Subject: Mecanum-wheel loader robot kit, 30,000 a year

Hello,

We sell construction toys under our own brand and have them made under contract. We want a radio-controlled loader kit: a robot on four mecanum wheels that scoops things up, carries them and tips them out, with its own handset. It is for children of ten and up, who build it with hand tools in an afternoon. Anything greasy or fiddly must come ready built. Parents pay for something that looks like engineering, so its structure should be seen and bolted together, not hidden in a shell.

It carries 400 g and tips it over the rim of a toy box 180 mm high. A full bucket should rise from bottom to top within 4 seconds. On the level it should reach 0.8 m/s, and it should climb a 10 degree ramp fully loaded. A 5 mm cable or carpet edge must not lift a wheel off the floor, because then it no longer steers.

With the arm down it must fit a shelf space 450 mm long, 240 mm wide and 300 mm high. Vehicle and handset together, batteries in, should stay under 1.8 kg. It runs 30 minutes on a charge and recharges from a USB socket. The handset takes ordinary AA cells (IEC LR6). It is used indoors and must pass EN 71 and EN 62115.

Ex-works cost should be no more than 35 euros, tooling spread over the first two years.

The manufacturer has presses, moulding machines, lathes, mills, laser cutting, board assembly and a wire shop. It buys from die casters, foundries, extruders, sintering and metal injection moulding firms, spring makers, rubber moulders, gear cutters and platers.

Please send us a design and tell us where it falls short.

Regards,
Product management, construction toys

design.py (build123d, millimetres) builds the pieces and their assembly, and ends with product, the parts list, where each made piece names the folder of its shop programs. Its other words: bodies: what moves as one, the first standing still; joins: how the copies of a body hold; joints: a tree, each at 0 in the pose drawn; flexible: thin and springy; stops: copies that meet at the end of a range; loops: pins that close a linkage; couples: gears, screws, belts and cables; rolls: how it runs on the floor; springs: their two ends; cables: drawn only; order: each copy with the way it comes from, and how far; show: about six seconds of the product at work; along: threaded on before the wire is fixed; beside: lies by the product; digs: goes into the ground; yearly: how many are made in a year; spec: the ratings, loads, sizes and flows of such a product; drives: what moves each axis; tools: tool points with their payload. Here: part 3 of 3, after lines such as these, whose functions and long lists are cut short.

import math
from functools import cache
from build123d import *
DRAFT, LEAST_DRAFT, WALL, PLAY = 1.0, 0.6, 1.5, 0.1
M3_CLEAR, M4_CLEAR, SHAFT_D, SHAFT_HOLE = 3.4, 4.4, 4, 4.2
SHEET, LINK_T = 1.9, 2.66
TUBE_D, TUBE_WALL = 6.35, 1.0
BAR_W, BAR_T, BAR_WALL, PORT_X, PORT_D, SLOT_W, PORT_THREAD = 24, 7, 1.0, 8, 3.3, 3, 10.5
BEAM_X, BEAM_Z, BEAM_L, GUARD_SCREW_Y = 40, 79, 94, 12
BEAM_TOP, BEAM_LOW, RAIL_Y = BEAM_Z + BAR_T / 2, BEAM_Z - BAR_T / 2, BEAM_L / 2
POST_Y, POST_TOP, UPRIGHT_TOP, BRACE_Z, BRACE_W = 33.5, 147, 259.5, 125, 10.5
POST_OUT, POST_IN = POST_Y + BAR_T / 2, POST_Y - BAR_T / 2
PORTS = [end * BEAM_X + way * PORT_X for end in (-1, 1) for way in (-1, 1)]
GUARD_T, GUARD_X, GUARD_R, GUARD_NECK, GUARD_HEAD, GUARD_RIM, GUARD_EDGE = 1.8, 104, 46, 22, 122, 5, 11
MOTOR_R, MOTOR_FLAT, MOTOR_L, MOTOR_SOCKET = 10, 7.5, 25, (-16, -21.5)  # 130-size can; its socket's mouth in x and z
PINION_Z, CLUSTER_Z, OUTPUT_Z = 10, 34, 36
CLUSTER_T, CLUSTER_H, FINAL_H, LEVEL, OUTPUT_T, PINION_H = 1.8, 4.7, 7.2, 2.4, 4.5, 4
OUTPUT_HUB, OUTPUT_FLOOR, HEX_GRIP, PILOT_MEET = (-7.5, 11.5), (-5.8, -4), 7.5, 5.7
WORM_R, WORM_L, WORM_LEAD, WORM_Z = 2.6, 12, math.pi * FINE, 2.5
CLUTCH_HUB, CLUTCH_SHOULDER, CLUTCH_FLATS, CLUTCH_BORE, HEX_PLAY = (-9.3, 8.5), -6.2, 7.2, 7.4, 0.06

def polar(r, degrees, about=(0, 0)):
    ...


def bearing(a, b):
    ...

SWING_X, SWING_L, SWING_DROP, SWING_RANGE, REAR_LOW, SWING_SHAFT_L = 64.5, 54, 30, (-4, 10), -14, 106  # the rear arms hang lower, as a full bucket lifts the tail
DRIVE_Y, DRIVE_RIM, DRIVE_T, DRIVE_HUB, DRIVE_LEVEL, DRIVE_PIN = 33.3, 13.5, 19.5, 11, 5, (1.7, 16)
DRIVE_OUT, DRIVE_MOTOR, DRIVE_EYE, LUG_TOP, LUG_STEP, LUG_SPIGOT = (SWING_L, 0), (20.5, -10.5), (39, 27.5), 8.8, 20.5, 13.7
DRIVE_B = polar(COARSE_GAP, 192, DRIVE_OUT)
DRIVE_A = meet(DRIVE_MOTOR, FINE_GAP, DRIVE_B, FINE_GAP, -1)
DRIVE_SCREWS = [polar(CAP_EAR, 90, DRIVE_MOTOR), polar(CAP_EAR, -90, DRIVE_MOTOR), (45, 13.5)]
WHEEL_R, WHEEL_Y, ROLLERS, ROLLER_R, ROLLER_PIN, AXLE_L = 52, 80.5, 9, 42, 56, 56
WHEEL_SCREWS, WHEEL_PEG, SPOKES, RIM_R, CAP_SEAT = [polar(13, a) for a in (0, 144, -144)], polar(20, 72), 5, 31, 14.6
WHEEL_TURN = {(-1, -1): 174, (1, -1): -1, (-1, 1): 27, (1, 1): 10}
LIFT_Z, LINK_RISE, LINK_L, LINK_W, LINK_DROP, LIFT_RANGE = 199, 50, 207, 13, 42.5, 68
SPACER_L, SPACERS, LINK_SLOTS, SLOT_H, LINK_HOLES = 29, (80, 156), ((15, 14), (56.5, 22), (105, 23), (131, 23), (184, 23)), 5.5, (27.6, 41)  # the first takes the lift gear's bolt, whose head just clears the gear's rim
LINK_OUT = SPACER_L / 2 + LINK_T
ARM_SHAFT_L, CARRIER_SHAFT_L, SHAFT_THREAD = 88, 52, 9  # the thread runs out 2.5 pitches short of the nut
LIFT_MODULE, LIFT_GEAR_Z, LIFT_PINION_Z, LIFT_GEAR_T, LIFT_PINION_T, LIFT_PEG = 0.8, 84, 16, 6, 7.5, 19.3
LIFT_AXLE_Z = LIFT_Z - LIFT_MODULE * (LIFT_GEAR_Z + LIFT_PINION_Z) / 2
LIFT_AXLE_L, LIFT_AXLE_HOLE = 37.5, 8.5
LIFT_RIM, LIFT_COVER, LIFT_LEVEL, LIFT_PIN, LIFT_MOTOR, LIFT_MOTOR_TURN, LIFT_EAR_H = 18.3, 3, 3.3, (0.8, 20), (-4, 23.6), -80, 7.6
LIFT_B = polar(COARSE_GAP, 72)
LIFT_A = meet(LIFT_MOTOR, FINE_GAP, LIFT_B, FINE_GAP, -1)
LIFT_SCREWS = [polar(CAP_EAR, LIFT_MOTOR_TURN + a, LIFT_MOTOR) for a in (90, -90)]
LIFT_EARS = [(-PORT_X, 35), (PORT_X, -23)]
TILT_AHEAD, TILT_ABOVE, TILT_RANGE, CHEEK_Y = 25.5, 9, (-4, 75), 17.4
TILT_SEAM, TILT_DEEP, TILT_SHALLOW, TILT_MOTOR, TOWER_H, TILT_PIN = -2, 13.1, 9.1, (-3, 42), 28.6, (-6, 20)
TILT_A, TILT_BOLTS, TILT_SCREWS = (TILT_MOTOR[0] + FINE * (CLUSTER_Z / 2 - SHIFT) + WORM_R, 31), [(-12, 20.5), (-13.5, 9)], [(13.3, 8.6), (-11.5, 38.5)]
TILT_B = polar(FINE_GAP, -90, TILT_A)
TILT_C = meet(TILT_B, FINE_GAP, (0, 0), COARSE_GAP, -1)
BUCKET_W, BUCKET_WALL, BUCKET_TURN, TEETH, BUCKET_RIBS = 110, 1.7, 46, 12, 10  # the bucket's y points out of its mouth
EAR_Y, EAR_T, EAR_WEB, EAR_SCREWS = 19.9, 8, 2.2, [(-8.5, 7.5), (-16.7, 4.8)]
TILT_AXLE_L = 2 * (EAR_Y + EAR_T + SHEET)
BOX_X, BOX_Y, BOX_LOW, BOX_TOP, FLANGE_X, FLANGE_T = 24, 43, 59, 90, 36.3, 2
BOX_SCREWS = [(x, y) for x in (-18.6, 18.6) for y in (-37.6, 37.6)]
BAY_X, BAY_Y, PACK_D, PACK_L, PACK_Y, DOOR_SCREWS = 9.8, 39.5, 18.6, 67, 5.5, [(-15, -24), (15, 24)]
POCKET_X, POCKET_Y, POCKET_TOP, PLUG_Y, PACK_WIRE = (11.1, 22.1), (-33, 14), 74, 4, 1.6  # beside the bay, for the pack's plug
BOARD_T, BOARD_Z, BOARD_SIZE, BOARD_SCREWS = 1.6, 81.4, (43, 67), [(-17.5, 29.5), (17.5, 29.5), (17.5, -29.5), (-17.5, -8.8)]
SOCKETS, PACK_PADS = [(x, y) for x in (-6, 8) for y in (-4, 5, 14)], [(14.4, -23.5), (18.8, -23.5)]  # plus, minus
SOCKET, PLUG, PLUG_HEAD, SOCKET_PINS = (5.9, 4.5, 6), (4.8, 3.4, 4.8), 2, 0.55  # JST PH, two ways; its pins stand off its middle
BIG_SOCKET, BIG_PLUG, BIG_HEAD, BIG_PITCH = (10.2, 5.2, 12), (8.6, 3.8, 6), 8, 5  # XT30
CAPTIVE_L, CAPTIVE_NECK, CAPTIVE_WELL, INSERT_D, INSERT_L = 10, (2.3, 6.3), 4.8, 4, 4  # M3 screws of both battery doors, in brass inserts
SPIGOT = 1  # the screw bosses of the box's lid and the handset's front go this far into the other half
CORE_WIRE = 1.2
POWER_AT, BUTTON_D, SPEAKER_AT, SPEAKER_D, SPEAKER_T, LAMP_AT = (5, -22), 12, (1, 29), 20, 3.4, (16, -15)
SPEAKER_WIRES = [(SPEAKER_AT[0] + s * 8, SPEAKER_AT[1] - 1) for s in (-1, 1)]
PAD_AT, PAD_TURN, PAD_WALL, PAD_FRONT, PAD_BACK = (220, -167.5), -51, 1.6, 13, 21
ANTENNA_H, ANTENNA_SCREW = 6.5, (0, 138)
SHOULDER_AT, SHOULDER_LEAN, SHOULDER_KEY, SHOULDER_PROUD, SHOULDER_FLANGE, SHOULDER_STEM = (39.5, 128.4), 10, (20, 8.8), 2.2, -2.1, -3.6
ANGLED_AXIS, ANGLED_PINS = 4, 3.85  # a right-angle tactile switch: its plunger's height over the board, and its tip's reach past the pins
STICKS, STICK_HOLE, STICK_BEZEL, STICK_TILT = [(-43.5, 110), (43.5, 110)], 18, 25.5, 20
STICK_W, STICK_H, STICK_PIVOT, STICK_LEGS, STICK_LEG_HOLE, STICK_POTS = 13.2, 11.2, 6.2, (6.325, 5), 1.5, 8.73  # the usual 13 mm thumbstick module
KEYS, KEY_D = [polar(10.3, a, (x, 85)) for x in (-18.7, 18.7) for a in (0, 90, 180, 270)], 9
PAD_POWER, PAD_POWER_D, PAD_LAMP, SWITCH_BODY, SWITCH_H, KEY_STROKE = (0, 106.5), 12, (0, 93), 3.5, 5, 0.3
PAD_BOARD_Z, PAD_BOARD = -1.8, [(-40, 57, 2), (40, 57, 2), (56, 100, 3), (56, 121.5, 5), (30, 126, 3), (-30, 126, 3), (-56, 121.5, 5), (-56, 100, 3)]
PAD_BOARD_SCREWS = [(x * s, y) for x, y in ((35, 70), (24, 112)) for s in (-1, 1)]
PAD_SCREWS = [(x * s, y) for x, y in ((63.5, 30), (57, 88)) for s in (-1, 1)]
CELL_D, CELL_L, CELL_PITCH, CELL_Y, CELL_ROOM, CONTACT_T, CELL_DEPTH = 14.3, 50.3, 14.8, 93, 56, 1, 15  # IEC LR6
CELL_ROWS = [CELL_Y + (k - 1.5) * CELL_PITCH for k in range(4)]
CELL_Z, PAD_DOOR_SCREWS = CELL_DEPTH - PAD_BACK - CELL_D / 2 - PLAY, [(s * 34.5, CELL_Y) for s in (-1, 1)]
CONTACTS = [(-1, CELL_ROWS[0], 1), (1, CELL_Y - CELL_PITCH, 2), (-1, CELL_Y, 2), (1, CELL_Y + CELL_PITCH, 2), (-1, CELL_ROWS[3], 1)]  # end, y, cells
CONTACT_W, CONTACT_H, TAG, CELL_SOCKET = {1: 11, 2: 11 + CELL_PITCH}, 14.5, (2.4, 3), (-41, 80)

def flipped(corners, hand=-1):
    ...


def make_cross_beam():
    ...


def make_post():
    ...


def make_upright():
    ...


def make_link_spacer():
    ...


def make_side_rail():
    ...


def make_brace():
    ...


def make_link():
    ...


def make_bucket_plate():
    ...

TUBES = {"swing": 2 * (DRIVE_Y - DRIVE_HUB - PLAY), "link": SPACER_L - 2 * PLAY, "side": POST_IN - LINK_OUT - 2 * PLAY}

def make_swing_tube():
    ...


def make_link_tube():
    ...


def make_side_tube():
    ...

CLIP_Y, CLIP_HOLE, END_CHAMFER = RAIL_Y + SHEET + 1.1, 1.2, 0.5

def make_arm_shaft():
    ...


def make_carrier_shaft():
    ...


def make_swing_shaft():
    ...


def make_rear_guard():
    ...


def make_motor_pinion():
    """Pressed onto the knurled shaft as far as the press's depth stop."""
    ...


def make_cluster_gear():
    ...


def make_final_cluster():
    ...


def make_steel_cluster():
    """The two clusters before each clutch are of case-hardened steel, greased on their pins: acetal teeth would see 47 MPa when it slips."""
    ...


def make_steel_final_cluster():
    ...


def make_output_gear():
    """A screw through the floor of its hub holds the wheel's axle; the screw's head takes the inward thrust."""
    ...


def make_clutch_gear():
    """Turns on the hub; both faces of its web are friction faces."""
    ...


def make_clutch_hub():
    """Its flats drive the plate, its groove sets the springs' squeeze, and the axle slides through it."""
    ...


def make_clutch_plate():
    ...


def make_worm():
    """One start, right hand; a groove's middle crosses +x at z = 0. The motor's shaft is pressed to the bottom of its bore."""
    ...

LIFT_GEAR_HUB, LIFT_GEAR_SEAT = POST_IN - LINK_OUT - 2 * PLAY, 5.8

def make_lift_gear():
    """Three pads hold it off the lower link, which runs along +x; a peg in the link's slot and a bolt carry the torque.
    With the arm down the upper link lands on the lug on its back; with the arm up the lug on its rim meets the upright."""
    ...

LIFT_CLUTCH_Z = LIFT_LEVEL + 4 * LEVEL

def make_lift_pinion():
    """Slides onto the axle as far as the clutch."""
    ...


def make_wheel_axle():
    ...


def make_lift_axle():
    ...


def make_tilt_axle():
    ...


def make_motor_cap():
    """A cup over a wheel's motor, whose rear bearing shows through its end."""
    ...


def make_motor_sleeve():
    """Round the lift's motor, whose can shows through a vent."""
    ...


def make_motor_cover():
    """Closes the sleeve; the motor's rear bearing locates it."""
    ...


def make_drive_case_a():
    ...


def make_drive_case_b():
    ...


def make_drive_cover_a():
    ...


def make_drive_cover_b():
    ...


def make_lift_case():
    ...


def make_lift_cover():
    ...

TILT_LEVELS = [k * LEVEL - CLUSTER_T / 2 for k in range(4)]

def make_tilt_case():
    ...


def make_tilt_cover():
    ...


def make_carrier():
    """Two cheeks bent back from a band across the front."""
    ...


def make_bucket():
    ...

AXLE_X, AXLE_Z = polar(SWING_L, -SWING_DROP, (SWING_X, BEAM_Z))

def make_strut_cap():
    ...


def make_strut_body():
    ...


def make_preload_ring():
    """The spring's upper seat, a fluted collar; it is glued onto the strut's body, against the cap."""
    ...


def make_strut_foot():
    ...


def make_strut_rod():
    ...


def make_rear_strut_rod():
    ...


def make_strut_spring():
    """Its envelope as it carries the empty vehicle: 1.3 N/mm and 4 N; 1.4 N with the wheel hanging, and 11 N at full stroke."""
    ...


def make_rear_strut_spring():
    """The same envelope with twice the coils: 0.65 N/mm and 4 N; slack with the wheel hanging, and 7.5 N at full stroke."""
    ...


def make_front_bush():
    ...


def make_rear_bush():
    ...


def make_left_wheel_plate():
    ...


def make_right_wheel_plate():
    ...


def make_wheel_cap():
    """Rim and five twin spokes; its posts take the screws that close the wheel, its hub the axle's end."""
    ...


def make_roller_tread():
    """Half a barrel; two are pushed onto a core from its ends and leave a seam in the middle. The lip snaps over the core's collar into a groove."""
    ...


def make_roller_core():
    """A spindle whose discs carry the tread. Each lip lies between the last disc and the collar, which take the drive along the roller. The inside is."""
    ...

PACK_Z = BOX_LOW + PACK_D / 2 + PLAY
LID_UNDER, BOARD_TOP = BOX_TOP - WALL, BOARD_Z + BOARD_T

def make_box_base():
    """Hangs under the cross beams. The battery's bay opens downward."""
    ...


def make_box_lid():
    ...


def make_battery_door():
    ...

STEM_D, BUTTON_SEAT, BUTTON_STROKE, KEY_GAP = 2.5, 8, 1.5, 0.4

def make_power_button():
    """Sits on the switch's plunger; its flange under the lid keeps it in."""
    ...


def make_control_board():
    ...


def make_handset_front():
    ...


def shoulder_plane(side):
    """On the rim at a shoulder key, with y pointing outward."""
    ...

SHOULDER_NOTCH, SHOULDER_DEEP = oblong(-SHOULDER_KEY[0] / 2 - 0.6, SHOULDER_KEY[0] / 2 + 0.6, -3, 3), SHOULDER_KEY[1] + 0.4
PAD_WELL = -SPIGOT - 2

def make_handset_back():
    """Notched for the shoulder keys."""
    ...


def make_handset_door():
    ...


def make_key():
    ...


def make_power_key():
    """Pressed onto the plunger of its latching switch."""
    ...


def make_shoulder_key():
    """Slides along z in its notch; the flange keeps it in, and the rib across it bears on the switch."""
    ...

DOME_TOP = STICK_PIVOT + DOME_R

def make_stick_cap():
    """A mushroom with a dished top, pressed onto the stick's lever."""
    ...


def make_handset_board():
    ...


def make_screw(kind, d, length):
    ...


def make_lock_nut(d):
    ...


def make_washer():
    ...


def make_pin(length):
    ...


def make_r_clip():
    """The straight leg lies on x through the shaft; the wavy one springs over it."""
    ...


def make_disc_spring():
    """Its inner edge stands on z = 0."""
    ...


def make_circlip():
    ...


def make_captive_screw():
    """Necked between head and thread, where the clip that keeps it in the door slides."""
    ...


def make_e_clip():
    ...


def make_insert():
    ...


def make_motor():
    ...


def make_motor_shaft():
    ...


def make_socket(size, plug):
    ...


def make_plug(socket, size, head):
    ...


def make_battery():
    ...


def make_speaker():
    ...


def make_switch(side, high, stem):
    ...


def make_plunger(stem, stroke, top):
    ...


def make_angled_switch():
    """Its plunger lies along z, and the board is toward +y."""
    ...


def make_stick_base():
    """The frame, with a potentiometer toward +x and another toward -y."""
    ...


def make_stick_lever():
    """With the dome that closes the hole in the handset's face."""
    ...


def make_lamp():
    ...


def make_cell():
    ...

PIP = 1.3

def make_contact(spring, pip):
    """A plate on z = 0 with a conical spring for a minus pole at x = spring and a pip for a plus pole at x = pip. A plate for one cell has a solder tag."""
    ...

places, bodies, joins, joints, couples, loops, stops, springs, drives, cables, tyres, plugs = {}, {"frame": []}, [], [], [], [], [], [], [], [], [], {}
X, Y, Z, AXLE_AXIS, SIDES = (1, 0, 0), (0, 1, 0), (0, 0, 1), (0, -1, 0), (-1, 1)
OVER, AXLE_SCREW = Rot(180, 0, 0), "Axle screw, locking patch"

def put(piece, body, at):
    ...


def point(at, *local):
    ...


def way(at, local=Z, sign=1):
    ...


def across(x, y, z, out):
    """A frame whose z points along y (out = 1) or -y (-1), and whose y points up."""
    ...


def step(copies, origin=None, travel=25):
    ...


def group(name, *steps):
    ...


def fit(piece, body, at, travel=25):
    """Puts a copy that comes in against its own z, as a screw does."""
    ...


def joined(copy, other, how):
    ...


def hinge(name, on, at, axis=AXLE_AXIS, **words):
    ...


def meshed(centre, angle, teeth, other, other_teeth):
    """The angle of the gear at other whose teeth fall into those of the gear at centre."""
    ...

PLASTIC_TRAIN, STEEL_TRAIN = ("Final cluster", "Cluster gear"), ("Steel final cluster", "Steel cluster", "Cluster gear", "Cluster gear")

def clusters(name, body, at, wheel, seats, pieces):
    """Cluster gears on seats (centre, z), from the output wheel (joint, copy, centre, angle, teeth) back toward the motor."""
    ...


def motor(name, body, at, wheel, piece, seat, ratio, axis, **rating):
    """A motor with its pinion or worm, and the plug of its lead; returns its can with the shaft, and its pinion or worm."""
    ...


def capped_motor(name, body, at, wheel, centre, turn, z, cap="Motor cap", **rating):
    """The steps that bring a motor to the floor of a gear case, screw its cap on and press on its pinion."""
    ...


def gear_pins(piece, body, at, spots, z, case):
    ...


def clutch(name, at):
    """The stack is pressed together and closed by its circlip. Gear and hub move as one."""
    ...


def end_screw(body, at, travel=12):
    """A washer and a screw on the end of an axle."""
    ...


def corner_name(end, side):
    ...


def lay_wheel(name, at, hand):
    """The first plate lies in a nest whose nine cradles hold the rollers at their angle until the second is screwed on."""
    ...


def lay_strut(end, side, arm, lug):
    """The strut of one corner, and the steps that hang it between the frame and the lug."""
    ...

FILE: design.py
def lay_corner(end, side):
    """Drive unit, strut and wheel: three lists of steps."""
    corner, hand = corner_name(end, side), -end * side
    at = Plane(origin=(end * SWING_X, side * DRIVE_Y, BEAM_Z), x_dir=(end * AXLE_X - end * SWING_X, 0, AXLE_Z - BEAM_Z), z_dir=(0, side, 0)).location
    arm = hinge(corner + " swing arm", "frame", at, (0, -end, 0), range=[SWING_RANGE[0] if end < 0 else REAR_LOW, SWING_RANGE[1]])
    hub = across(end * AXLE_X, side * WHEEL_Y, AXLE_Z, side) * Rot(Z=WHEEL_TURN[end, side])
    wheel, out, kind = hinge(corner + " wheel", arm, hub), way(at), "A" if hand > 0 else "B"
    a, b, m, eye_at = flipped([DRIVE_A, DRIVE_B, DRIVE_MOTOR, DRIVE_EYE], hand)
    angle = bearing((0, 0), way(at.inverse() * hub, X))
    case = put("Drive case " + kind, arm, at)
    output = put("Output gear", wheel, at * Pos(*DRIVE_OUT, DRIVE_LEVEL + 2 * LEVEL) * Rot(Z=angle))
    spindle = joined(put("Wheel axle", wheel, hub * Pos(Z=CAP_SEAT - AXLE_L)), output, "press")
    gears, first = clusters(wheel, arm, at, (wheel, output, DRIVE_OUT, angle, OUTPUT_Z), [(b, DRIVE_LEVEL + LEVEL), (a, DRIVE_LEVEL)], PLASTIC_TRAIN)
    axle_steps = group(wheel + " axle", step(output), step(spindle, out), fit(AXLE_SCREW, wheel, at * Pos(*DRIVE_OUT, DRIVE_LEVEL + 2 * LEVEL + OUTPUT_FLOOR[0]) * OVER, 15))
    unit = group(arm, step(case), *capped_motor(wheel, arm, at, first, m, 0, DRIVE_LEVEL - 1, rated=0.05, peak=0.08, speed=1100),
                 gear_pins("Drive pin", arm, at, (a, b), DRIVE_PIN[0], case), *(step(g, out) for g in gears), axle_steps, step(f"@{wheel} axle", out), fit("Drive cover " + kind, arm, at, 60),
                 *(fit("Long case screw", arm, at * Pos(*p, DRIVE_T)) for p in flipped(DRIVE_SCREWS, hand)))
    return ([unit, step("@" + arm, (0, 0, -1), 70)], lay_strut(end, side, arm, at * Pos(*eye_at)),
            [lay_wheel(wheel, hub, -hand), step("@" + wheel, out, 45), fit(AXLE_SCREW, wheel, hub * Pos(Z=CAP_SEAT + 1.8))])


def lay_swing_shaft(end, units):
    at = across(end * SWING_X, 0, BEAM_Z, 1)
    spindle = put("Swing shaft", "frame", at)
    clips = [at * Pos(Z=s * CLIP_Y) * Rot(Z=-35 if end > 0 else 95) for s in SIDES]
    return [step(put("Swing tube", "frame", at * Pos(Z=-TUBES["swing"] / 2)), (0, 0, -1)), *units, step(spindle, Y, 115),
            *(step(joined(put("R-clip", "frame", clip), spindle, "snap"), way(clip, X), 12) for clip in clips)]


def lay_lift_drive(gear_angle):
    at = across(BEAM_X, -POST_OUT - LIFT_RIM - LIFT_COVER, LIFT_AXLE_Z, 1)
    name = hinge("lift axle", "frame", at)
    angle = 180 - meshed((0, LIFT_Z), gear_angle, LIFT_GEAR_Z, (0, LIFT_AXLE_Z), LIFT_PINION_Z)
    shaft_at, case = at * Rot(Z=angle), put("Lift case", "frame", at)
    ring, clutch_steps = clutch(name, shaft_at * Pos(Z=LIFT_CLUTCH_Z))
    foot = shaft_at * Pos(Z=LIFT_CLUTCH_Z + CLUTCH_HUB[0])
    spindle, pinion = put("Lift axle", name, foot), put("Lift pinion", name, foot * Pos(Z=LIFT_AXLE_L - LIFT_PINION_T))
    couples.append({"follows": name, "drive": "lift", "ratio": LIFT_GEAR_Z / LIFT_PINION_Z, "between": [pinion, "Lift gear-1"]})
    gears, first = clusters("lift", "frame", at, (name, ring, (0, 0), angle, OUTPUT_Z), [((LIFT_A, LIFT_B)[k % 2], LIFT_LEVEL + k * LEVEL) for k in (3, 2, 1, 0)], STEEL_TRAIN)
    return [group("lift drive", step(case), *capped_motor("lift", "frame", at, first, LIFT_MOTOR, LIFT_MOTOR_TURN, LIFT_LEVEL - 1, "Motor sleeve", rated=1.4, peak=1.8, speed=27),
                  gear_pins("Gear pin", "frame", at, (LIFT_A, LIFT_B), LIFT_PIN[0], case), *(step(g, Y) for g in gears),
                  group("lift clutch", *clutch_steps, step(spindle, AXLE_AXIS), *end_screw(name, foot * OVER)), step("@lift clutch", Y),
                  fit("Lift cover", "frame", at, 40), fit("Box screw", "frame", at * Pos(*LIFT_SCREWS[1], LIFT_RIM + LIFT_COVER))),
            step("@lift drive", AXLE_AXIS), *(fit("Lift screw", "frame", at * Pos(*p, LIFT_RIM + LIFT_COVER + BAR_T)) for p in LIFT_EARS),
            step(pinion, Y), *end_screw(name, foot * Pos(Z=LIFT_AXLE_L))]


def lay_links(name, z):
    """A pair of links bolted to two spacers; x runs along them, z to the left."""
    at = across(BEAM_X, 0, z, -1) * Rot(Z=180 + LINK_DROP)
    steps = [step(put("Link", name, at * Pos(Z=-LINK_OUT))), *(fit("Link spacer", name, at * Pos(x, 0, -SPACER_L / 2) * Rot(Z=0 if z > LIFT_Z else 180)) for x in SPACERS), fit("Link", name, at * Pos(Z=SPACER_L / 2))]
    for x in (x + s * PORT_X for x in SPACERS for s in SIDES):
        steps += [fit("Spacer screw", name, at * Pos(x, 0, LINK_OUT), 45), fit("M3 lock nut", name, at * Pos(x, 0, -LINK_OUT) * OVER, 8)]
    return at, steps


def lay_pivot(body, piece, length, x, z, outside):
    """A shaft through a pair of links, with a tube between them and a lock nut at each end."""
    at = across(x, 0, z, 1)
    tubes = [put("Link tube", body, at * Pos(Z=-TUBES["link"] / 2))]
    if body == "frame":
        tubes += [put("Side tube", body, across(x, s * (LINK_OUT + PLAY), z, s)) for s in SIDES if s > 0 or z > LIFT_Z]
    return [step(tubes, X if body == "frame" else Z, 14), fit(piece, body, at, length + 10), *(fit("M4 lock nut", body, across(x, s * outside, z, s), 8) for s in SIDES)]


def lay_tilt_drive(carrier):
    at = carrier * Pos(Z=TILT_SEAM)
    case = put("Tilt case", "carrier", at)
    ring, clutch_steps = clutch("tilt", at * Pos(Z=TILT_LEVELS[3]) * Rot(Z=-BUCKET_TURN))
    gears, first = clusters("tilt", "carrier", at, ("tilt", ring, (0, 0), -BUCKET_TURN, OUTPUT_Z), list(zip((TILT_C, TILT_B, TILT_A), TILT_LEVELS[2::-1])), STEEL_TRAIN)
    face = at * Pos(*TILT_MOTOR) * Rot(X=90)
    reach = TILT_MOTOR[1] - TILT_A[1] - WORM_Z
    unit, worm = motor("tilt", "carrier", face, first, "Worm", face * Pos(Z=WORM_Z) * Rot(Z=-360 * reach / WORM_LEAD - (first[3] - 180) * CLUSTER_Z), CLUSTER_Z, way(face), rated=0.25, peak=0.35, speed=50)
    return group("tilt drive", step(case), group("tilt motor", step(unit), step(worm, way(face))), step("@tilt motor", Y), gear_pins("Gear pin", "carrier", at, (TILT_A, TILT_B, TILT_C), TILT_PIN[0], case),
                 *(step(g, Y) for g in gears), group("tilt clutch", *clutch_steps), step("@tilt clutch", Y), fit("Tilt cover", "carrier", at),
                 *(fit("Tilt case screw", "carrier", at * Pos(*p, -TILT_SHALLOW) * OVER) for p in TILT_SCREWS), step(plugs["tilt"][2], X, 6))


LINK_END = polar(LINK_L, 180 + LINK_DROP, (BEAM_X, LIFT_Z))
CARRIER_AT = across(LINK_END[0] - TILT_AHEAD, 0, LINK_END[1] + TILT_ABOVE, 1)
BUCKET_AT = CARRIER_AT * Rot(Y=180) * Rot(Z=BUCKET_TURN)


def lay_arm():
    lower, lower_steps = lay_links("lift", LIFT_Z)
    upper, upper_steps = lay_links("upper links", LIFT_Z + LINK_RISE)
    hinge("lift", "frame", lower, Y, range=[0, LIFT_RANGE])
    hinge("upper links", "frame", upper, Y, range=[0, LIFT_RANGE])
    hinge("carrier", "lift", lower * Pos(LINK_L), Y, range=[-LIFT_RANGE, 0])
    hinge("tilt", "carrier", CARRIER_AT, range=list(TILT_RANGE))
    loops.append({"between": ["upper links", "carrier"], "at": point(upper, LINK_L, 0, 0), "axis": list(Y)})
    stops.extend([{"joint": "lift", "at": 0, "between": ["Lift gear-1", "Link-4"]}, {"joint": "lift", "at": LIFT_RANGE, "between": ["Lift gear-1", "Upright-1"]}])
    bolt, cheek, plate_y = lower * Pos(LINK_HOLES[0]), CHEEK_Y + SHEET, EAR_Y + EAR_T
    lower_steps += [fit("Lift gear", "lift", lower * Pos(Z=LINK_OUT)), fit("Gear screw", "lift", bolt * Pos(Z=LINK_OUT + LIFT_GEAR_SEAT)), fit("M3 lock nut", "lift", bolt * Pos(Z=SPACER_L / 2) * OVER, 8)]
    carrier = [step(put("Carrier", "carrier", CARRIER_AT)), lay_tilt_drive(CARRIER_AT), step("@tilt drive", X, 60)]
    for p in TILT_BOLTS:
        carrier += [fit("Carrier screw", "carrier", CARRIER_AT * Pos(*p, -cheek) * OVER, 50), fit("M3 lock nut", "carrier", CARRIER_AT * Pos(*p, cheek), 8)]
    bucket = [step(put("Bucket", "tilt", BUCKET_AT), (-1, 0, 0), 40), step(put("Tilt axle", "tilt", BUCKET_AT * Pos(Z=-TILT_AXLE_L / 2)), Y, 60)]
    for s in SIDES:
        face = lambda p: BUCKET_AT * Pos(*p, s * (plate_y + SHEET)) * Rot(X=90 - 90 * s)
        bucket += [step(put("Bucket plate", "tilt", BUCKET_AT * Pos(Z=plate_y if s > 0 else -plate_y - SHEET)), way(BUCKET_AT, sign=s), 8),
                   *(fit("Lug screw", "tilt", face(p), 14) for p in EAR_SCREWS), *end_screw("tilt", face((0, 0)))]
    return [group("lower links", *lower_steps), step("@lower links", Z, 230), *lay_pivot("frame", "Arm shaft", ARM_SHAFT_L, BEAM_X, LIFT_Z, POST_OUT),
            group("upper links", *upper_steps), step("@upper links", Z, 180), *lay_pivot("frame", "Arm shaft", ARM_SHAFT_L, BEAM_X, LIFT_Z + LINK_RISE, POST_OUT),
            group("tool", group("carrier", *carrier), step("@carrier"), *bucket), step("@tool", (-1, 0, 0), 60),
            *(s for up in (0, LINK_RISE) for s in lay_pivot("carrier", "Carrier shaft", CARRIER_SHAFT_L, LINK_END[0], LINK_END[1] + up, cheek))]


def push_switch(name, kind, at, board, stroke):
    """A switch on a board, whose plunger slides against its own spring."""
    unit = [joined(put(kind + " switch", "frame", at), board, "solder"), put(kind + " plunger", name, at)]
    joints.append({"name": name, "type": "slide", "on": "frame", "moves": name, "at": point(at, 0, 0, 0), "axis": way(at, sign=-1), "range": [0, stroke], "holds_by": unit})
    return unit


def socket_and_plug(kind, at, size):
    socket = put(kind + " socket", "frame", at)
    return socket, step(joined(put(kind + " plug", "frame", at * Pos(Z=size[2])), socket, "press"), way(at), 20)

def lay_door(piece, at, spots, case):
    """The step that melts the inserts into a case, and those that close it by a door with captive screws; z points into the case."""
    name, out, steps = piece.lower(), way(at, sign=-1), [step(put(piece, "frame", at))]
    inserts = [joined(put("Insert", "frame", at * Pos(*p, CAPTIVE_WELL) * OVER), case, "press") for p in spots]
    for p in spots:
        screw = put("Door screw", "frame", at * Pos(*p, -WALL) * OVER)
        steps += [step(screw, out), step(joined(put("E-clip", "frame", at * Pos(*p) * Rot(Z=90)), screw, "snap"), way(at, Y, -1), 8)]
    return step(inserts, out), [group(name, *steps), step("@" + name, out)]


PACK_PLUG_AT = across(sum(POCKET_X) / 2, PLUG_Y, BOX_LOW + BIG_SOCKET[1] / 2, -1)


def lay_control_box():
    down = (0, 0, -1)
    board, lid, base = put("Control board", "frame", Pos(Z=BOARD_Z)), put("Box lid", "frame", Pos()), put("Box base", "frame", Pos())
    sockets, leads = zip(*(socket_and_plug("Lead", Pos(*p, BOARD_TOP), SOCKET) for p in SOCKETS))
    inlet, pack_plug = socket_and_plug("Battery", PACK_PLUG_AT, BIG_SOCKET)
    switch = push_switch("power button", "Power", Pos(*POWER_AT, BOARD_TOP), board, BUTTON_STROKE)
    button = joined(put("Power button", "power button", Pos(*POWER_AT, BOARD_TOP)), switch[1], "rests")
    inserts, door = lay_door("Battery door", Pos(Z=BOX_LOW), DOOR_SCREWS, base)
    under = lambda piece, spots, z: [fit(piece, "frame", Pos(*p, z) * OVER) for p in spots]
    return group("control box", step(lid), step(joined(put("Speaker", "frame", Pos(*SPEAKER_AT, LID_UNDER)), lid, "glue"), down),
                 group("board", step(board), step([joined(socket, board, "solder") for socket in sockets], Z), step(switch, Z), step(button, Z)),
                 step("@board", down), *under("Short case screw", BOARD_SCREWS, BOARD_Z), step(base, down), inserts, *under("Box screw", BOX_SCREWS, BEAM_LOW - FLANGE_T - SPIGOT),
                 step(put("Battery", "frame", across(0, PACK_Y, PACK_Z, 1)), down), group("pack plug", step(inlet), pack_plug), step("@pack plug", down), *door), leads


def lay_chassis():
    masts = {(end, s): put("Post" if end < 0 else "Upright", "frame", Pos(end * BEAM_X, s * POST_Y, BEAM_TOP) * Rot(Z=90 + 90 * s)) for end in SIDES for s in SIDES}
    beams = [put("Cross beam", "frame", Pos(end * BEAM_X, -RAIL_Y, BEAM_Z) * Rot(X=-90)) for end in SIDES]
    rail = lambda s: [fit("Side rail", "frame", across(0, s * RAIL_Y, 0, s)), *(fit("Rail screw", "frame", across(x, s * (RAIL_Y + SHEET), BEAM_Z, s)) for x in PORTS)]
    box, leads = lay_control_box()
    steps = [step(beams), *rail(-1), *rail(1), box, step("@control box", (0, 0, -1), 45), group("mast", step(masts[1, -1]), *lay_lift_drive(180 + LINK_DROP))]
    for (end, s), mast in masts.items():
        steps.append(step("@mast" if (end, s) == (1, -1) else mast, Z))
        steps += [fit("Post screw", "frame", Pos(x, s * POST_Y, BEAM_LOW - FLANGE_T * (abs(x) < BEAM_X)) * OVER) for x in PORTS if x * end > 0]
    for s in SIDES:
        steps.append(step(put("Brace", "frame", across(0, s * POST_OUT + SHEET * (s > 0), BRACE_Z, -1)), (0, s, 0)))
        for x in PORTS[1:3]:
            steps += [fit("Post screw", "frame", across(x, s * (POST_OUT + SHEET), BRACE_Z, s)), fit("M4 lock nut", "frame", across(x, s * POST_IN, BRACE_Z, -s), 10)]
    guard = [fit("Rear guard", "frame", Pos(Z=BEAM_TOP))]
    for s in SIDES:
        guard += [fit("Gear screw", "frame", Pos(BEAM_X, s * GUARD_SCREW_Y, BEAM_TOP + GUARD_T)), fit("M3 lock nut", "frame", Pos(BEAM_X, s * GUARD_SCREW_Y, BEAM_LOW) * OVER, 10)]
    return steps, guard, leads


PAD = Pos(*PAD_AT) * Rot(Z=PAD_TURN) * Rot(X=90)


def lay_handset():
    front, back, top = way(PAD), way(PAD, sign=-1), PAD_BOARD_Z + BOARD_T
    on = lambda piece, p=(0, 0), z=0, body="frame": put(piece, body, PAD * Pos(*p, z))
    screws = lambda piece, spots, z: [fit(piece, "frame", PAD * Pos(*p, z) * OVER) for p in spots]
    board, shell = on("Handset board", z=PAD_BOARD_Z), on("Handset back")
    parts, keys, shoulders, caps = [step(joined(on("Lamp", PAD_LAMP, top), board, "solder"), front)], [], [], []
    for k, p in enumerate(KEYS, 1):
        parts.append(step(push_switch(f"key {k}", "Key", PAD * Pos(*p, top), board, KEY_STROKE), front))
        keys.append(on("Key", p, top, f"key {k}"))
    switch = push_switch("power key", "Power", PAD * Pos(*PAD_POWER, top), board, BUTTON_STROKE)
    parts += [step(switch, front), step(joined(on("Power key", PAD_POWER, top, "power key"), switch[1], "press"), front)]
    for s, p, hand in zip(SIDES, STICKS, ("left", "right")):
        stick, shoulder, rim = hand + " stick", hand + " shoulder key", PAD * shoulder_plane(s).location
        base, lever = joined(on("Stick base", p, top), board, "solder"), on("Stick lever", p, top, stick)
        joints.append({"name": stick, "type": "ball", "on": "frame", "moves": stick, "at": point(PAD, *p, top + STICK_PIVOT), "axis": front,
                       "range": [-STICK_TILT, STICK_TILT], "holds_by": [base, lever]})
        parts += [step([base, lever], front), step(push_switch(shoulder, "Shoulder", rim * across(0, SHOULDER_STEM - SWITCH_H, PAD_BOARD_Z - ANGLED_AXIS, 1), board, KEY_STROKE), back)]
        caps.append(joined(on("Stick cap", p, top + DOME_TOP, stick), lever, "press"))
        shoulders.append(put("Shoulder key", shoulder, rim * across(0, 0, -SHOULDER_DEEP / 2, 1)))
    socket, plug = socket_and_plug("Lead", PAD * Pos(*CELL_SOCKET, PAD_BOARD_Z) * OVER, SOCKET)
    seat = lambda end, y, x: PAD * Plane(origin=(end * x, y, CELL_Z), x_dir=(0, -end, 0), z_dir=(-end, 0, 0)).location
    kinds = ("Minus contact", "Right contact", "Left contact", "Right contact", "Plus contact")
    contacts = [joined(put(kind, "frame", seat(end, y, CELL_ROOM / 2)), shell, "press") for kind, (end, y, _) in zip(kinds, CONTACTS)]
    cells = [put("Cell", "frame", seat(SIDES[k % 2], y, CELL_L + PIP - CELL_ROOM / 2)) for k, y in enumerate(CELL_ROWS)]
    inserts, door = lay_door("Handset door", PAD * Pos(Z=-PAD_BACK), PAD_DOOR_SCREWS, shell)
    # The cells' lead is soldered to the contacts' tags in the open back shell, and plugged into the board before the halves close.
    return [group("handset", step(on("Handset front")), step(keys, back),
                  group("handset board", step(board), *parts, step(joined(socket, board, "solder"), back)), step("@handset board", back), *screws("Short case screw", PAD_BOARD_SCREWS, PAD_BOARD_Z),
                  group("handset back", step(shell), inserts, step(contacts, back), step(shoulders, front)), plug, step("@handset back", back),
                  *screws("Box screw", PAD_SCREWS, PAD_WELL), *screws("Short case screw", [ANTENNA_SCREW], PAD_WELL), step(cells, back), *door, step(caps, front)),
            step("@handset", Z)]


def lead(drive, socket, *between):
    """The two cores of a lead, side by side from a motor's plug to its socket in the control box."""
    body, at, _ = plugs[drive]
    stations = [(body, point(at, 0, 0, PLUG_HEAD), way(at)), *between, ("frame", (*SOCKETS[socket], BOARD_TOP + SOCKET[2] + PLUG_HEAD), (0, 0, -1))]
    beside, last, cores = Vector(way(at, X)), Vector(way(at)), ([], [])
    for body, p, heading in stations:
        heading = Vector(heading).normalized()
        beside, last = beside - (last + heading) * (beside.dot(heading) / (1 + last.dot(heading))), heading
        for core, s in zip(cores, SIDES):
            core.append([body, [round(v, 2) for v in Vector(p) + beside * s * (CORE_WIRE + PLAY) / 2], [round(v, 3) for v in heading]])
    cables.extend({"d": CORE_WIRE, "finish": "black rubber", "through": core} for core in cores)


def wire(colour, *through, d=1, at=Pos()):
    cables.append({"d": d, "finish": colour + " plastic", "through": [["frame", point(at, *p), way(at, t)] for p, t in through]})


def lay_cables():
    for end, s, socket in ((-1, -1, 0), (-1, 1, 2), (1, -1, 4), (1, 1, 5)):
        y = s * (DRIVE_Y + MOTOR_SOCKET[1])
        lead(corner_name(end, s) + " wheel", socket, ("frame", (end * 56.5, y, BEAM_TOP + 1.5), Z), ("frame", (end * 33 - 3, (y + SOCKETS[socket][1]) / 2, 128 + 5 * (end > 0) + 2 * s), (-end, 0, 0)))
    lead("lift", 3, ("frame", (48.5, -83.5, 205), (0.2, -1, 0)), ("frame", (49.5, -89, 196), (0, 0, -1)), ("frame", (50, -81, 158), (0, 0.45, -1)), ("frame", (35, -52, 119.5), (-1, 0.5, -0.1)), ("frame", (2, -39, 136), (-0.6, 0.8, 0.2)), ("frame", (0, -18, 130), (0.2, 0.8, -0.6)))
    # The tilt's lead goes round the tubes of the carrier's lower pivot and of the lift axis. Both wraps unwind as the arm rises, so it is tightest as drawn.
    rise, (_, y, z), wrap = polar(1, LINK_DROP), plugs["tilt"][1].position, TUBE_D / 2 + 3
    along = lambda s, up, y: ("lift", (BEAM_X - s * rise[0] - up * rise[1], y, LIFT_Z - s * rise[1] + up * rise[0]), (rise[0], 0, rise[1]))
    lead("tilt", 1, ("carrier", (LINK_END[0] + wrap + 2, y, z - 14), (0, 0, -1)), ("carrier", (LINK_END[0] - wrap, y, LINK_END[1]), (0, 0, -1)), along(LINK_L, -wrap, y),
         along(SPACERS[1], -wrap, y), along(SPACERS[0], wrap, 2), along(0, wrap, 5), ("frame", (BEAM_X + wrap, 5, LIFT_Z - 3), (0, 0, -1)), ("frame", (22, 5, 152), (-0.8, 0, -0.6)))
    (x, _, z), plug_end, (u, v), tags = PACK_PLUG_AT.position, PLUG_Y - BIG_SOCKET[2] - BIG_HEAD, CELL_SOCKET, CELL_DEPTH - PAD_BACK + TAG[1] - 0.6
    for s, colour, speaker, pad, row in zip(SIDES, ("red", "black"), SPEAKER_WIRES[::-1], PACK_PADS, CELL_ROWS[::-3]):
        pin, low = x + s * BIG_PITCH / 2, z + 3 + s * 1.2
        wire(colour, ((pin, PLUG_Y, z), Y), ((pin, PLUG_Y + 6.5, z + 5), Z), ((pin, PLUG_Y, z + 10), AXLE_AXIS), ((pad[0], pad[1] + 7, z + 10), AXLE_AXIS), ((*pad, BOARD_Z), Z), d=PACK_WIRE)
        wire(colour, ((pin, plug_end, z), AXLE_AXIS), ((BAY_X + 0.6, POCKET_Y[0] + 3, low), (-1, -0.6, 0)), ((0, 4.5 - BAY_Y, low), (-1, 0, 0)), ((-6, PACK_Y - PACK_L / 2, low + 1), Y), d=PACK_WIRE)
        wire(colour, *(((*speaker, z), (0, 0, -1)) for z in (LID_UNDER - 2.1, BOARD_TOP)))
        way_out = [((-35, row - 6, -7), (-0.6, -1, -0.3)), ((-48, 90, -6), (0, -1, 0))] if s < 0 else [((-40, row - 4, -7.5), (-1, -0.7, 0))]
        wire(colour, ((-CELL_ROOM / 2 - 0.5, row, tags), (-1, 0, 0)), *way_out, ((-53, 51, -7 - s * 0.7), (-0.8, -1, 0)), ((-66, 53, -9 - s * 0.7), (0, 1, -0.2)),
             ((u - 9, v - 4 - s, -15.5 - s * 0.7), (1, 0.4, 0)), ((u + s, v, PAD_BOARD_Z - SOCKET[2] - PLUG_HEAD), Z), at=PAD)


def lay_out():
    """The order of assembly; laying it out fills the lists above."""
    chassis, guard, leads = lay_chassis()
    arm = lay_arm()
    axles, struts, wheels = [], [], []
    for end in SIDES:
        left, right = (lay_corner(end, side) for side in SIDES)
        axles += lay_swing_shaft(end, left[0] + right[0])
        struts += left[1] + right[1]
        wheels += left[2] + right[2]
    handset = lay_handset()
    lay_cables()
    return [*chassis, *leads, *arm, *axles, *struts, *guard, *wheels, *handset]


order = lay_out()


def copies(piece, shape):
    return [at * shape for at in places[piece]]


if __name__ == "__main__":
    assembly = Compound(children=[
        *copies("Cross beam", make_cross_beam()),  # Cross beam
        *copies("Post", make_post()),  # Post
        *copies("Upright", make_upright()),  # Upright
        *copies("Link spacer", make_link_spacer()),  # Link spacer
        *copies("Side rail", make_side_rail()),  # Side rail
        *copies("Brace", make_brace()),  # Brace
        *copies("Link", make_link()),  # Link
        *copies("Carrier", make_carrier()),  # Carrier
        *copies("Bucket plate", make_bucket_plate()),  # Bucket plate
        *copies("Clutch plate", make_clutch_plate()),  # Clutch plate
        *copies("Swing tube", make_swing_tube()),  # Swing tube
        *copies("Link tube", make_link_tube()),  # Link tube
        *copies("Side tube", make_side_tube()),  # Side tube
        *copies("Arm shaft", make_arm_shaft()),  # Arm shaft
        *copies("Carrier shaft", make_carrier_shaft()),  # Carrier shaft
        *copies("Swing shaft", make_swing_shaft()),  # Swing shaft
        *copies("Wheel axle", make_wheel_axle()),  # Wheel axle
        *copies("Lift axle", make_lift_axle()),  # Lift axle
        *copies("Tilt axle", make_tilt_axle()),  # Tilt axle
        *copies("Rear guard", make_rear_guard()),  # Rear guard
        *copies("Motor cap", make_motor_cap()),  # Motor cap
        *copies("Motor sleeve", make_motor_sleeve()),  # Motor sleeve
        *copies("Motor cover", make_motor_cover()),  # Motor cover
        *copies("Drive case A", make_drive_case_a()),  # Drive case A
        *copies("Drive case B", make_drive_case_b()),  # Drive case B
        *copies("Drive cover A", make_drive_cover_a()),  # Drive cover A
        *copies("Drive cover B", make_drive_cover_b()),  # Drive cover B
        *copies("Lift case", make_lift_case()),  # Lift case
        *copies("Lift cover", make_lift_cover()),  # Lift cover
        *copies("Tilt case", make_tilt_case()),  # Tilt case
        *copies("Tilt cover", make_tilt_cover()),  # Tilt cover
        *copies("Bucket", make_bucket()),  # Bucket
        *copies("Strut cap", make_strut_cap()),  # Strut cap
        *copies("Strut body", make_strut_body()),  # Strut body
        *copies("Preload ring", make_preload_ring()),  # Preload ring
        *copies("Strut foot", make_strut_foot()),  # Strut foot
        *copies("Left wheel plate", make_left_wheel_plate()),  # Left wheel plate
        *copies("Right wheel plate", make_right_wheel_plate()),  # Right wheel plate
        *copies("Wheel cap", make_wheel_cap()),  # Wheel cap
        *copies("Box base", make_box_base()),  # Box base
        *copies("Box lid", make_box_lid()),  # Box lid
        *copies("Battery door", make_battery_door()),  # Battery door
        *copies("Power button", make_power_button()),  # Power button
        *copies("Handset front", make_handset_front()),  # Handset front
        *copies("Handset back", make_handset_back()),  # Handset back
        *copies("Handset door", make_handset_door()),  # Handset door
        *copies("Key", make_key()),  # Key
        *copies("Power key", make_power_key()),  # Power key
        *copies("Shoulder key", make_shoulder_key()),  # Shoulder key
        *copies("Stick cap", make_stick_cap()),  # Stick cap
        *copies("Cluster gear", make_cluster_gear()),  # Cluster gear
        *copies("Final cluster", make_final_cluster()),  # Final cluster
        *copies("Clutch hub", make_clutch_hub()),  # Clutch hub
        *copies("Motor pinion", make_motor_pinion()),  # Motor pinion
        *copies("Output gear", make_output_gear()),  # Output gear
        *copies("Worm", make_worm()),  # Worm
        *copies("Clutch gear", make_clutch_gear()),  # Clutch gear
        *copies("Steel cluster", make_steel_cluster()),  # Steel cluster
        *copies("Steel final cluster", make_steel_final_cluster()),  # Steel final cluster
        *copies("Lift gear", make_lift_gear()),  # Lift gear
        *copies("Front bush", make_front_bush()),  # Front bush
        *copies("Rear bush", make_rear_bush()),  # Rear bush
        *copies("Lift pinion", make_lift_pinion()),  # Lift pinion
        *copies("Strut rod", make_strut_rod()),  # Strut rod
        *copies("Strut spring", make_strut_spring()),  # Strut spring
        *copies("Rear strut rod", make_rear_strut_rod()),  # Rear strut rod
        *copies("Rear strut spring", make_rear_strut_spring()),  # Rear strut spring
        *copies("Roller core", make_roller_core()),  # Roller core
        *copies("Roller tread", make_roller_tread()),  # Roller tread
        *copies("Control board", make_control_board()),  # Control board
        *copies("Handset board", make_handset_board()),  # Handset board
        *copies("Rail screw", make_screw("ISO7380", 4, 10)),  # Rail screw
        *copies("Post screw", make_screw("ISO7380", 4, 16)),  # Post screw
        *copies("Strut screw", make_screw("ISO7380", 4, 25)),  # Strut screw
        *copies("Spacer screw", make_screw("ISO4762", 3, 40)),  # Spacer screw
        *copies("Carrier screw", make_screw("ISO4762", 3, 45)),  # Carrier screw
        *copies("Gear screw", make_screw("ISO7045", 3, 14)),  # Gear screw
        *copies("Axle screw, locking patch", make_screw("ISO7045", 3, 8)),  # Axle screw, locking patch
        *copies("Wheel screw", make_screw("TAPPING", 2.9, 16)),  # Wheel screw
        *copies("Lift screw", make_screw("TAPPING", 2.9, 16)),  # Lift screw
        *copies("Lug screw", make_screw("TAPPING", 2.9, 9.5)),  # Lug screw
        *copies("Short case screw", make_screw("TAPPING", 2.2, 6.5)),  # Short case screw
        *copies("Box screw", make_screw("TAPPING", 2.2, 9.5)),  # Box screw
        *copies("Long case screw", make_screw("TAPPING", 2.2, 13)),  # Long case screw
        *copies("Tilt case screw", make_screw("TAPPING", 2.2, 16)),  # Tilt case screw
        *copies("Door screw", make_captive_screw()),  # Door screw
        *copies("E-clip", make_e_clip()),  # E-clip
        *copies("Insert", make_insert()),  # Insert
        *copies("M3 lock nut", make_lock_nut(3)),  # M3 lock nut
        *copies("M4 lock nut", make_lock_nut(4)),  # M4 lock nut
        *copies("Washer", make_washer()),  # Washer
        *copies("Drive pin", make_pin(DRIVE_PIN[1])),  # Drive pin
        *copies("Gear pin", make_pin(LIFT_PIN[1])),  # Gear pin
        *copies("Roller pin", make_pin(ROLLER_PIN)),  # Roller pin
        *copies("R-clip", make_r_clip()),  # R-clip
        *copies("Motor", make_motor()),  # Motor
        *copies("Motor shaft", make_motor_shaft()),  # Motor shaft
        *copies("Disc spring", make_disc_spring()),  # Disc spring
        *copies("Circlip", make_circlip()),  # Circlip
        *copies("Battery socket", make_socket(BIG_SOCKET, BIG_PLUG)),  # Battery socket
        *copies("Battery plug", make_plug(BIG_SOCKET, BIG_PLUG, BIG_HEAD)),  # Battery plug
        *copies("Lead socket", make_socket(SOCKET, PLUG)),  # Lead socket
        *copies("Lead plug", make_plug(SOCKET, PLUG, PLUG_HEAD)),  # Lead plug
        *copies("Battery", make_battery()),  # Battery
        *copies("Speaker", make_speaker()),  # Speaker
        *copies("Power switch", make_switch(5.8, BUTTON_SEAT - 2 - BUTTON_STROKE, STEM_D)),  # Power switch
        *copies("Power plunger", make_plunger(STEM_D, BUTTON_STROKE, BUTTON_SEAT)),  # Power plunger
        *copies("Key switch", make_switch(6, SWITCH_BODY, 3.5)),  # Key switch
        *copies("Key plunger", make_plunger(3.5, KEY_STROKE, SWITCH_H)),  # Key plunger
        *copies("Shoulder switch", make_angled_switch()),  # Shoulder switch
        *copies("Shoulder plunger", make_plunger(3.5, KEY_STROKE, SWITCH_H)),  # Shoulder plunger
        *copies("Stick base", make_stick_base()),  # Stick base
        *copies("Stick lever", make_stick_lever()),  # Stick lever
        *copies("Lamp", make_lamp()),  # Lamp
        *copies("Cell", make_cell()),  # Cell
        *copies("Minus contact", make_contact(0, None)),  # Minus contact
        *copies("Plus contact", make_contact(None, 0)),  # Plus contact
        *copies("Left contact", make_contact(CELL_PITCH / 2, -CELL_PITCH / 2)),  # Left contact
        *copies("Right contact", make_contact(-CELL_PITCH / 2, CELL_PITCH / 2)),  # Right contact
    ])

BLACK, ANODISED = "#17171a plastic", "#2b2d33 anodised"
MOTOR = "130-size brushed DC motor 3.7 V, 11500 rpm, stall 0.004 N m at 1.5 A, with knurled shaft, suppression capacitors and JST PH socket"
STICK = "thumbstick module with two 10k potentiometers and centring spring"


def made(folder, material, finish, **words):
    return {"folder": folder, "material": material, "finish": finish, **words}


def shaft_threads(length):
    return [{"male": True, "d": SHAFT_D, "pitch": 0.7, "from": [0, 0, s * (length / 2 - SHAFT_THREAD)], "to": [0, 0, s * length / 2]} for s in SIDES]


product = {
    "name": "Mecanum-wheel loader robot kit, a radio-controlled toy with handset",
    "yearly": 30000,
    "pieces": {
        "Cross beam": made("cross_beam", "aluminium 6063-T6", ANODISED),
        "Post": made("post", "aluminium 6063-T6", ANODISED),
        "Upright": made("upright", "aluminium 6063-T6", ANODISED),
        "Link spacer": made("link_spacer", "aluminium 6063-T6", ANODISED),
        "Side rail": made("side_rail", "aluminium 5052-H32", ANODISED),
        "Brace": made("brace", "aluminium 5052-H32", ANODISED),
        "Link": made("link", "aluminium 5052-H32", ANODISED),
        "Carrier": made("carrier", "aluminium 5052-H32", ANODISED),
        "Bucket plate": made("bucket_plate", "aluminium 5052-H32", ANODISED),
        "Clutch plate": made("clutch_plate", "stainless steel 304", "stainless steel"),
        "Swing tube": made("swing_tube", "aluminium 6063-T6", "aluminium"),
        "Link tube": made("link_tube", "aluminium 6063-T6", "aluminium"),
        "Side tube": made("side_tube", "aluminium 6063-T6", "aluminium"),
        "Arm shaft": made("arm_shaft", "free-cutting steel 11SMnPb30", "zinc steel", threads=shaft_threads(ARM_SHAFT_L)),
        "Carrier shaft": made("carrier_shaft", "free-cutting steel 11SMnPb30", "zinc steel", threads=shaft_threads(CARRIER_SHAFT_L)),
        "Swing shaft": made("swing_shaft", "free-cutting steel 11SMnPb30", "zinc steel"),
        "Wheel axle": made("wheel_axle", "free-cutting steel 11SMnPb30", "zinc steel"),
        "Lift axle": made("lift_axle", "free-cutting steel 11SMnPb30", "zinc steel"),
        "Tilt axle": made("tilt_axle", "free-cutting steel 11SMnPb30", "zinc steel"),
        "Rear guard": made("rear_guard", "ABS", BLACK),
        "Motor cap": made("motor_cap", "ABS", BLACK),
        "Motor sleeve": made("motor_sleeve", "ABS", BLACK),
        "Motor cover": made("motor_cover", "ABS", BLACK),
        "Drive case A": made("drive_case_a", "ABS", BLACK),
        "Drive case B": made("drive_case_b", "ABS", BLACK),
        "Drive cover A": made("drive_cover_a", "ABS", BLACK),
        "Drive cover B": made("drive_cover_b", "ABS", BLACK),
        "Lift case": made("lift_case", "ABS", BLACK),
        "Lift cover": made("lift_cover", "ABS", BLACK),
        "Tilt case": made("tilt_case", "ABS", BLACK),
        "Tilt cover": made("tilt_cover", "ABS", BLACK),
        "Bucket": made("bucket", "ABS", BLACK),
        "Strut cap": made("strut_cap", "ABS", BLACK),
        "Strut body": made("strut_body", "ABS", BLACK),
        "Preload ring": made("preload_ring", "ABS", BLACK),
        "Strut foot": made("strut_foot", "ABS", BLACK),
        "Left wheel plate": made("left_wheel_plate", "ABS", BLACK),
        "Right wheel plate": made("right_wheel_plate", "ABS", BLACK),
        "Wheel cap": made("wheel_cap", "ABS", BLACK),
        "Box base": made("box_base", "ABS", BLACK),
        "Box lid": made("box_lid", "ABS", BLACK),
        "Battery door": made("battery_door", "ABS", BLACK),
        "Power button": made("power_button", "ABS", BLACK),
        "Handset front": made("handset_front", "ABS", BLACK),
        "Handset back": made("handset_back", "ABS", BLACK),
        "Handset door": made("handset_door", "ABS", BLACK),
        "Key": made("key", "ABS", BLACK),
        "Power key": made("power_key", "ABS", BLACK),
        "Shoulder key": made("shoulder_key", "ABS", BLACK),
        "Stick cap": made("stick_cap", "TPE", "black rubber"),
        "Cluster gear": made("cluster_gear", "acetal (POM)", "white plastic"),
        "Final cluster": made("final_cluster", "acetal (POM)", "white plastic"),
        "Clutch hub": made("clutch_hub", "case-hardening steel 16MnCr5", "steel"),
        "Motor pinion": made("motor_pinion", "PA6", "white plastic"),
        "Output gear": made("output_gear", "PA6", "white plastic"),
        "Worm": made("worm", "PA6", "white plastic"),
        "Clutch gear": made("clutch_gear", "PA6-GF30", "white plastic"),
        "Steel cluster": made("steel_cluster", "case-hardening steel 16MnCr5", "steel"),
        "Steel final cluster": made("steel_final_cluster", "case-hardening steel 16MnCr5", "steel"),
        "Lift gear": made("lift_gear", "acetal (POM)", BLACK),
        "Front bush": made("front_bush", "acetal (POM)", BLACK),
        "Rear bush": made("rear_bush", "acetal (POM)", BLACK),
        "Lift pinion": made("lift_pinion", "PA6-GF30", BLACK),
        "Strut rod": made("strut_rod", "cold-heading steel C10C", "zinc steel"),
        "Strut spring": made("strut_spring", "stainless steel 304", "stainless steel"),
        "Rear strut rod": made("rear_strut_rod", "cold-heading steel C10C", "zinc steel"),
        "Rear strut spring": made("rear_strut_spring", "stainless steel 304", "stainless steel"),
        "Roller core": made("roller_core", "PP", "#e8742a plastic"),
        "Roller tread": made("roller_tread", "TPE", "#3a3a3a rubber"),
        "Control board": made("control_board", "FR4", "green"),
        "Handset board": made("handset_board", "FR4", "green"),
        "Rail screw": {"bought": "ISO7380 M4x10", "finish": "blackened steel"},
        "Post screw": {"bought": "ISO7380 M4x16", "finish": "blackened steel"},
        "Strut screw": {"bought": "ISO7380 M4x25", "finish": "blackened steel"},
        "Spacer screw": {"bought": "ISO4762 M3x40"},
        "Carrier screw": {"bought": "ISO4762 M3x45", "finish": "blackened steel"},
        "Gear screw": {"bought": "ISO7045 M3x14", "finish": "blackened steel"},
        "Axle screw, locking patch": {"bought": "ISO7045 M3x8"},
        "Wheel screw": {"bought": "TAPPING 2.9x16"},
        "Lift screw": {"bought": "TAPPING 2.9x16"},
        "Lug screw": {"bought": "TAPPING 2.9x9.5"},
        "Short case screw": {"bought": "TAPPING 2.2x6.5"},
        "Box screw": {"bought": "TAPPING 2.2x9.5"},
        "Long case screw": {"bought": "TAPPING 2.2x13"},
        "Tilt case screw": {"bought": "TAPPING 2.2x16", "finish": "blackened steel"},
        "Door screw": {"bought": "captive pan head screw M3 x 10", "finish": "zinc steel", "grams": 0.7, "material": "cold-heading steel C10C",
                       "threads": [{"male": True, "d": 3, "pitch": 0.5, "from": [0, 0, -CAPTIVE_NECK[1]], "to": [0, 0, -CAPTIVE_L]}]},
        "E-clip": {"bought": "DIN6799 2.3"},
        "Insert": {"bought": "INSERT M3x4"},
        "M3 lock nut": {"bought": "ISO10511 M3"},
        "M4 lock nut": {"bought": "ISO10511 M4"},
        "Washer": {"bought": "ISO7089 M3"},
        "Drive pin": {"bought": "ISO2338 2x16"},
        "Gear pin": {"bought": "ISO2338 2x20"},
        "Roller pin": {"bought": "ISO2338 2x56"},  # cut wire, longer than the standard's table
        "R-clip": {"bought": "R-clip 1 x 19 for a 4 mm shaft", "finish": "zinc steel", "grams": 0.2, "material": "spring steel", "flexible": True},
        "Motor": {"bought": MOTOR, "finish": "zinc steel", "grams": 14},
        "Motor shaft": {"bought": MOTOR, "finish": "steel", "grams": 0.9},
        "Disc spring": {"bought": "disc spring DIN 2093 C 16, 16 x 8.2 x 0.4, 0.9 free, 150 N at 0.55", "finish": "blackened steel", "grams": 0.46, "material": "spring steel", "flexible": True},
        "Circlip": {"bought": "circlip DIN 471 8 x 0.8", "finish": "blackened steel", "grams": 0.2, "material": "spring steel", "flexible": True},
        "Battery socket": {"bought": "XT30 connector, pin half, 15 A", "finish": "yellow plastic", "grams": 0.9, "material": "PA6"},
        "Battery plug": {"bought": "XT30 connector, socket half, 15 A", "finish": "yellow plastic", "grams": 0.9, "material": "PA6"},
        "Lead socket": {"bought": "JST PH socket B2B-PH-K, 2 A", "finish": "white plastic", "grams": 0.2, "material": "PA6"},
        "Lead plug": {"bought": "JST PH plug PHR-2, 2 A", "finish": "black plastic", "grams": 0.2, "material": "PA6"},
        "Battery": {"bought": "lithium-ion battery 3.7 V 1.5 Ah, one 10C 18650 cell with 8 A protection circuit and thermistor", "finish": "blue plastic", "grams": 45},  # unplugged and charged on the kit's USB lead
        "Speaker": {"bought": "speaker 20 mm 8 ohm 0.5 W", "finish": "black plastic", "grams": 2.5, "material": "ABS"},
        "Power switch": {"bought": "latching push switch 5.8 x 5.8", "finish": "grey plastic", "grams": 0.3},
        "Power plunger": {"bought": "latching push switch 5.8 x 5.8", "finish": "white plastic", "grams": 0.04},
        "Key switch": {"bought": "tactile switch 6 x 6 x 5", "finish": "black plastic", "grams": 0.25},
        "Key plunger": {"bought": "tactile switch 6 x 6 x 5", "finish": "black plastic", "grams": 0.05},
        "Shoulder switch": {"bought": "right-angle tactile switch 6 x 6", "finish": "black plastic", "grams": 0.4},
        "Shoulder plunger": {"bought": "right-angle tactile switch 6 x 6", "finish": "black plastic", "grams": 0.05},
        "Stick base": {"bought": STICK, "finish": "zinc steel", "grams": 4},
        "Stick lever": {"bought": STICK, "finish": "black plastic", "grams": 1},
        "Lamp": {"bought": "red LED 3 mm on a spacer, 2 V 10 mA", "finish": "red plastic", "grams": 0.3},
        "Cell": {"bought": "CELL AA"},
        "Minus contact": {"bought": "nickel-plated contact plate, spring and solder tag", "finish": "nickel", "grams": 0.8, "material": "spring steel"},
        "Plus contact": {"bought": "nickel-plated contact plate, pip and solder tag", "finish": "nickel", "grams": 0.8, "material": "spring steel"},
        "Left contact": {"bought": "nickel-plated contact plate, pip and spring", "finish": "nickel", "grams": 0.8, "material": "spring steel"},
        "Right contact": {"bought": "nickel-plated contact plate, spring and pip", "finish": "nickel", "grams": 0.8, "material": "spring steel"},
    },
    # Drives, at 90% a spur stage: wheels 41.6 to 1, their speed taken at 0.04 N m and their peak at the bridges' limit of 1 A, about where the rollers skid.
    # Lift 2,526 to 1 and tilt 1,415 to 1, their speeds unloaded and their peaks set by the clutches, which slide at the ends of travel and keep the load.
    # All gears and plain bores run greased. The worm holds the bucket. The arm's load reaches its motor as 0.25 mN m: the brushes' drag holds it, and the bridge shorts the idle motor as a brake.
    # Lift and tilt have no sensors: the lift runs against its two stops, the bucket against the carrier or the ground.
    "bodies": bodies, "joins": joins, "joints": joints, "couples": couples, "loops": loops, "stops": stops, "springs": springs, "drives": drives, "order": order,
    # Supply: the 3.7 V 1.5 Ah cell feeds the control board through a 15 A plug, a 4 A resettable fuse and a 20 A transistor that the power button switches, so the button cuts every drive.
    # Motor rail, 3.7 V, 2.2 A in the mean and 6 A at most: three DRV8833 dual bridges (2.7 to 10.8 V, 1.5 A a motor), each motor limited to 1 A and on a plugged two-core lead.
    # The bridges sleep until the controller wakes them. It reads each motor's current, and cuts one that has stalled for two seconds.
    # Logic rail, 3.3 V and 0.03 A from a low-dropout regulator: the lamp and the radio controller, which works down to 1.7 V, while four stalled wheels pull the cell to 2.9 V. A transistor drives the speaker from the motor rail by two wires. There are no encoders.
    # Handset: four AA cells, 6 V, by a plugged lead to its board, through a diode, a 0.5 A resettable fuse and a transistor that the power key switches; a 1 A regulator gives 3.3 V to the radio, the two sticks, ten keys and the lamp.
    "cables": cables,
    "rolls": {"along": [-1, 0, 0], "wheels": tyres},
    "tools": [{"on": "Bucket-1", "at": point(BUCKET_AT, -35, 10, 0), "payload_kg": 0.4}],
    "digs": ["Bucket-1"],
    "beside": ["Handset front-1", "Handset back-1"],
    "show": [{"move": {"tilt": 36}, "seconds": 0.8}, {"move": {"roll": 120}, "seconds": 1.2}, {"move": {"tilt": 0}, "seconds": 0.8}, {"move": {"lift": LIFT_RANGE}, "seconds": 2},
             {"move": {"tilt": TILT_RANGE[1]}, "seconds": 1.2}, {"move": {"tilt": 0, "lift": 0, "roll": 0}, "seconds": 2}],
    "spec": {"grams": 1193 + 220, "volts": 3.7, "watts": 8.5, "run_hours": 0.5, "use": "toy"},
}
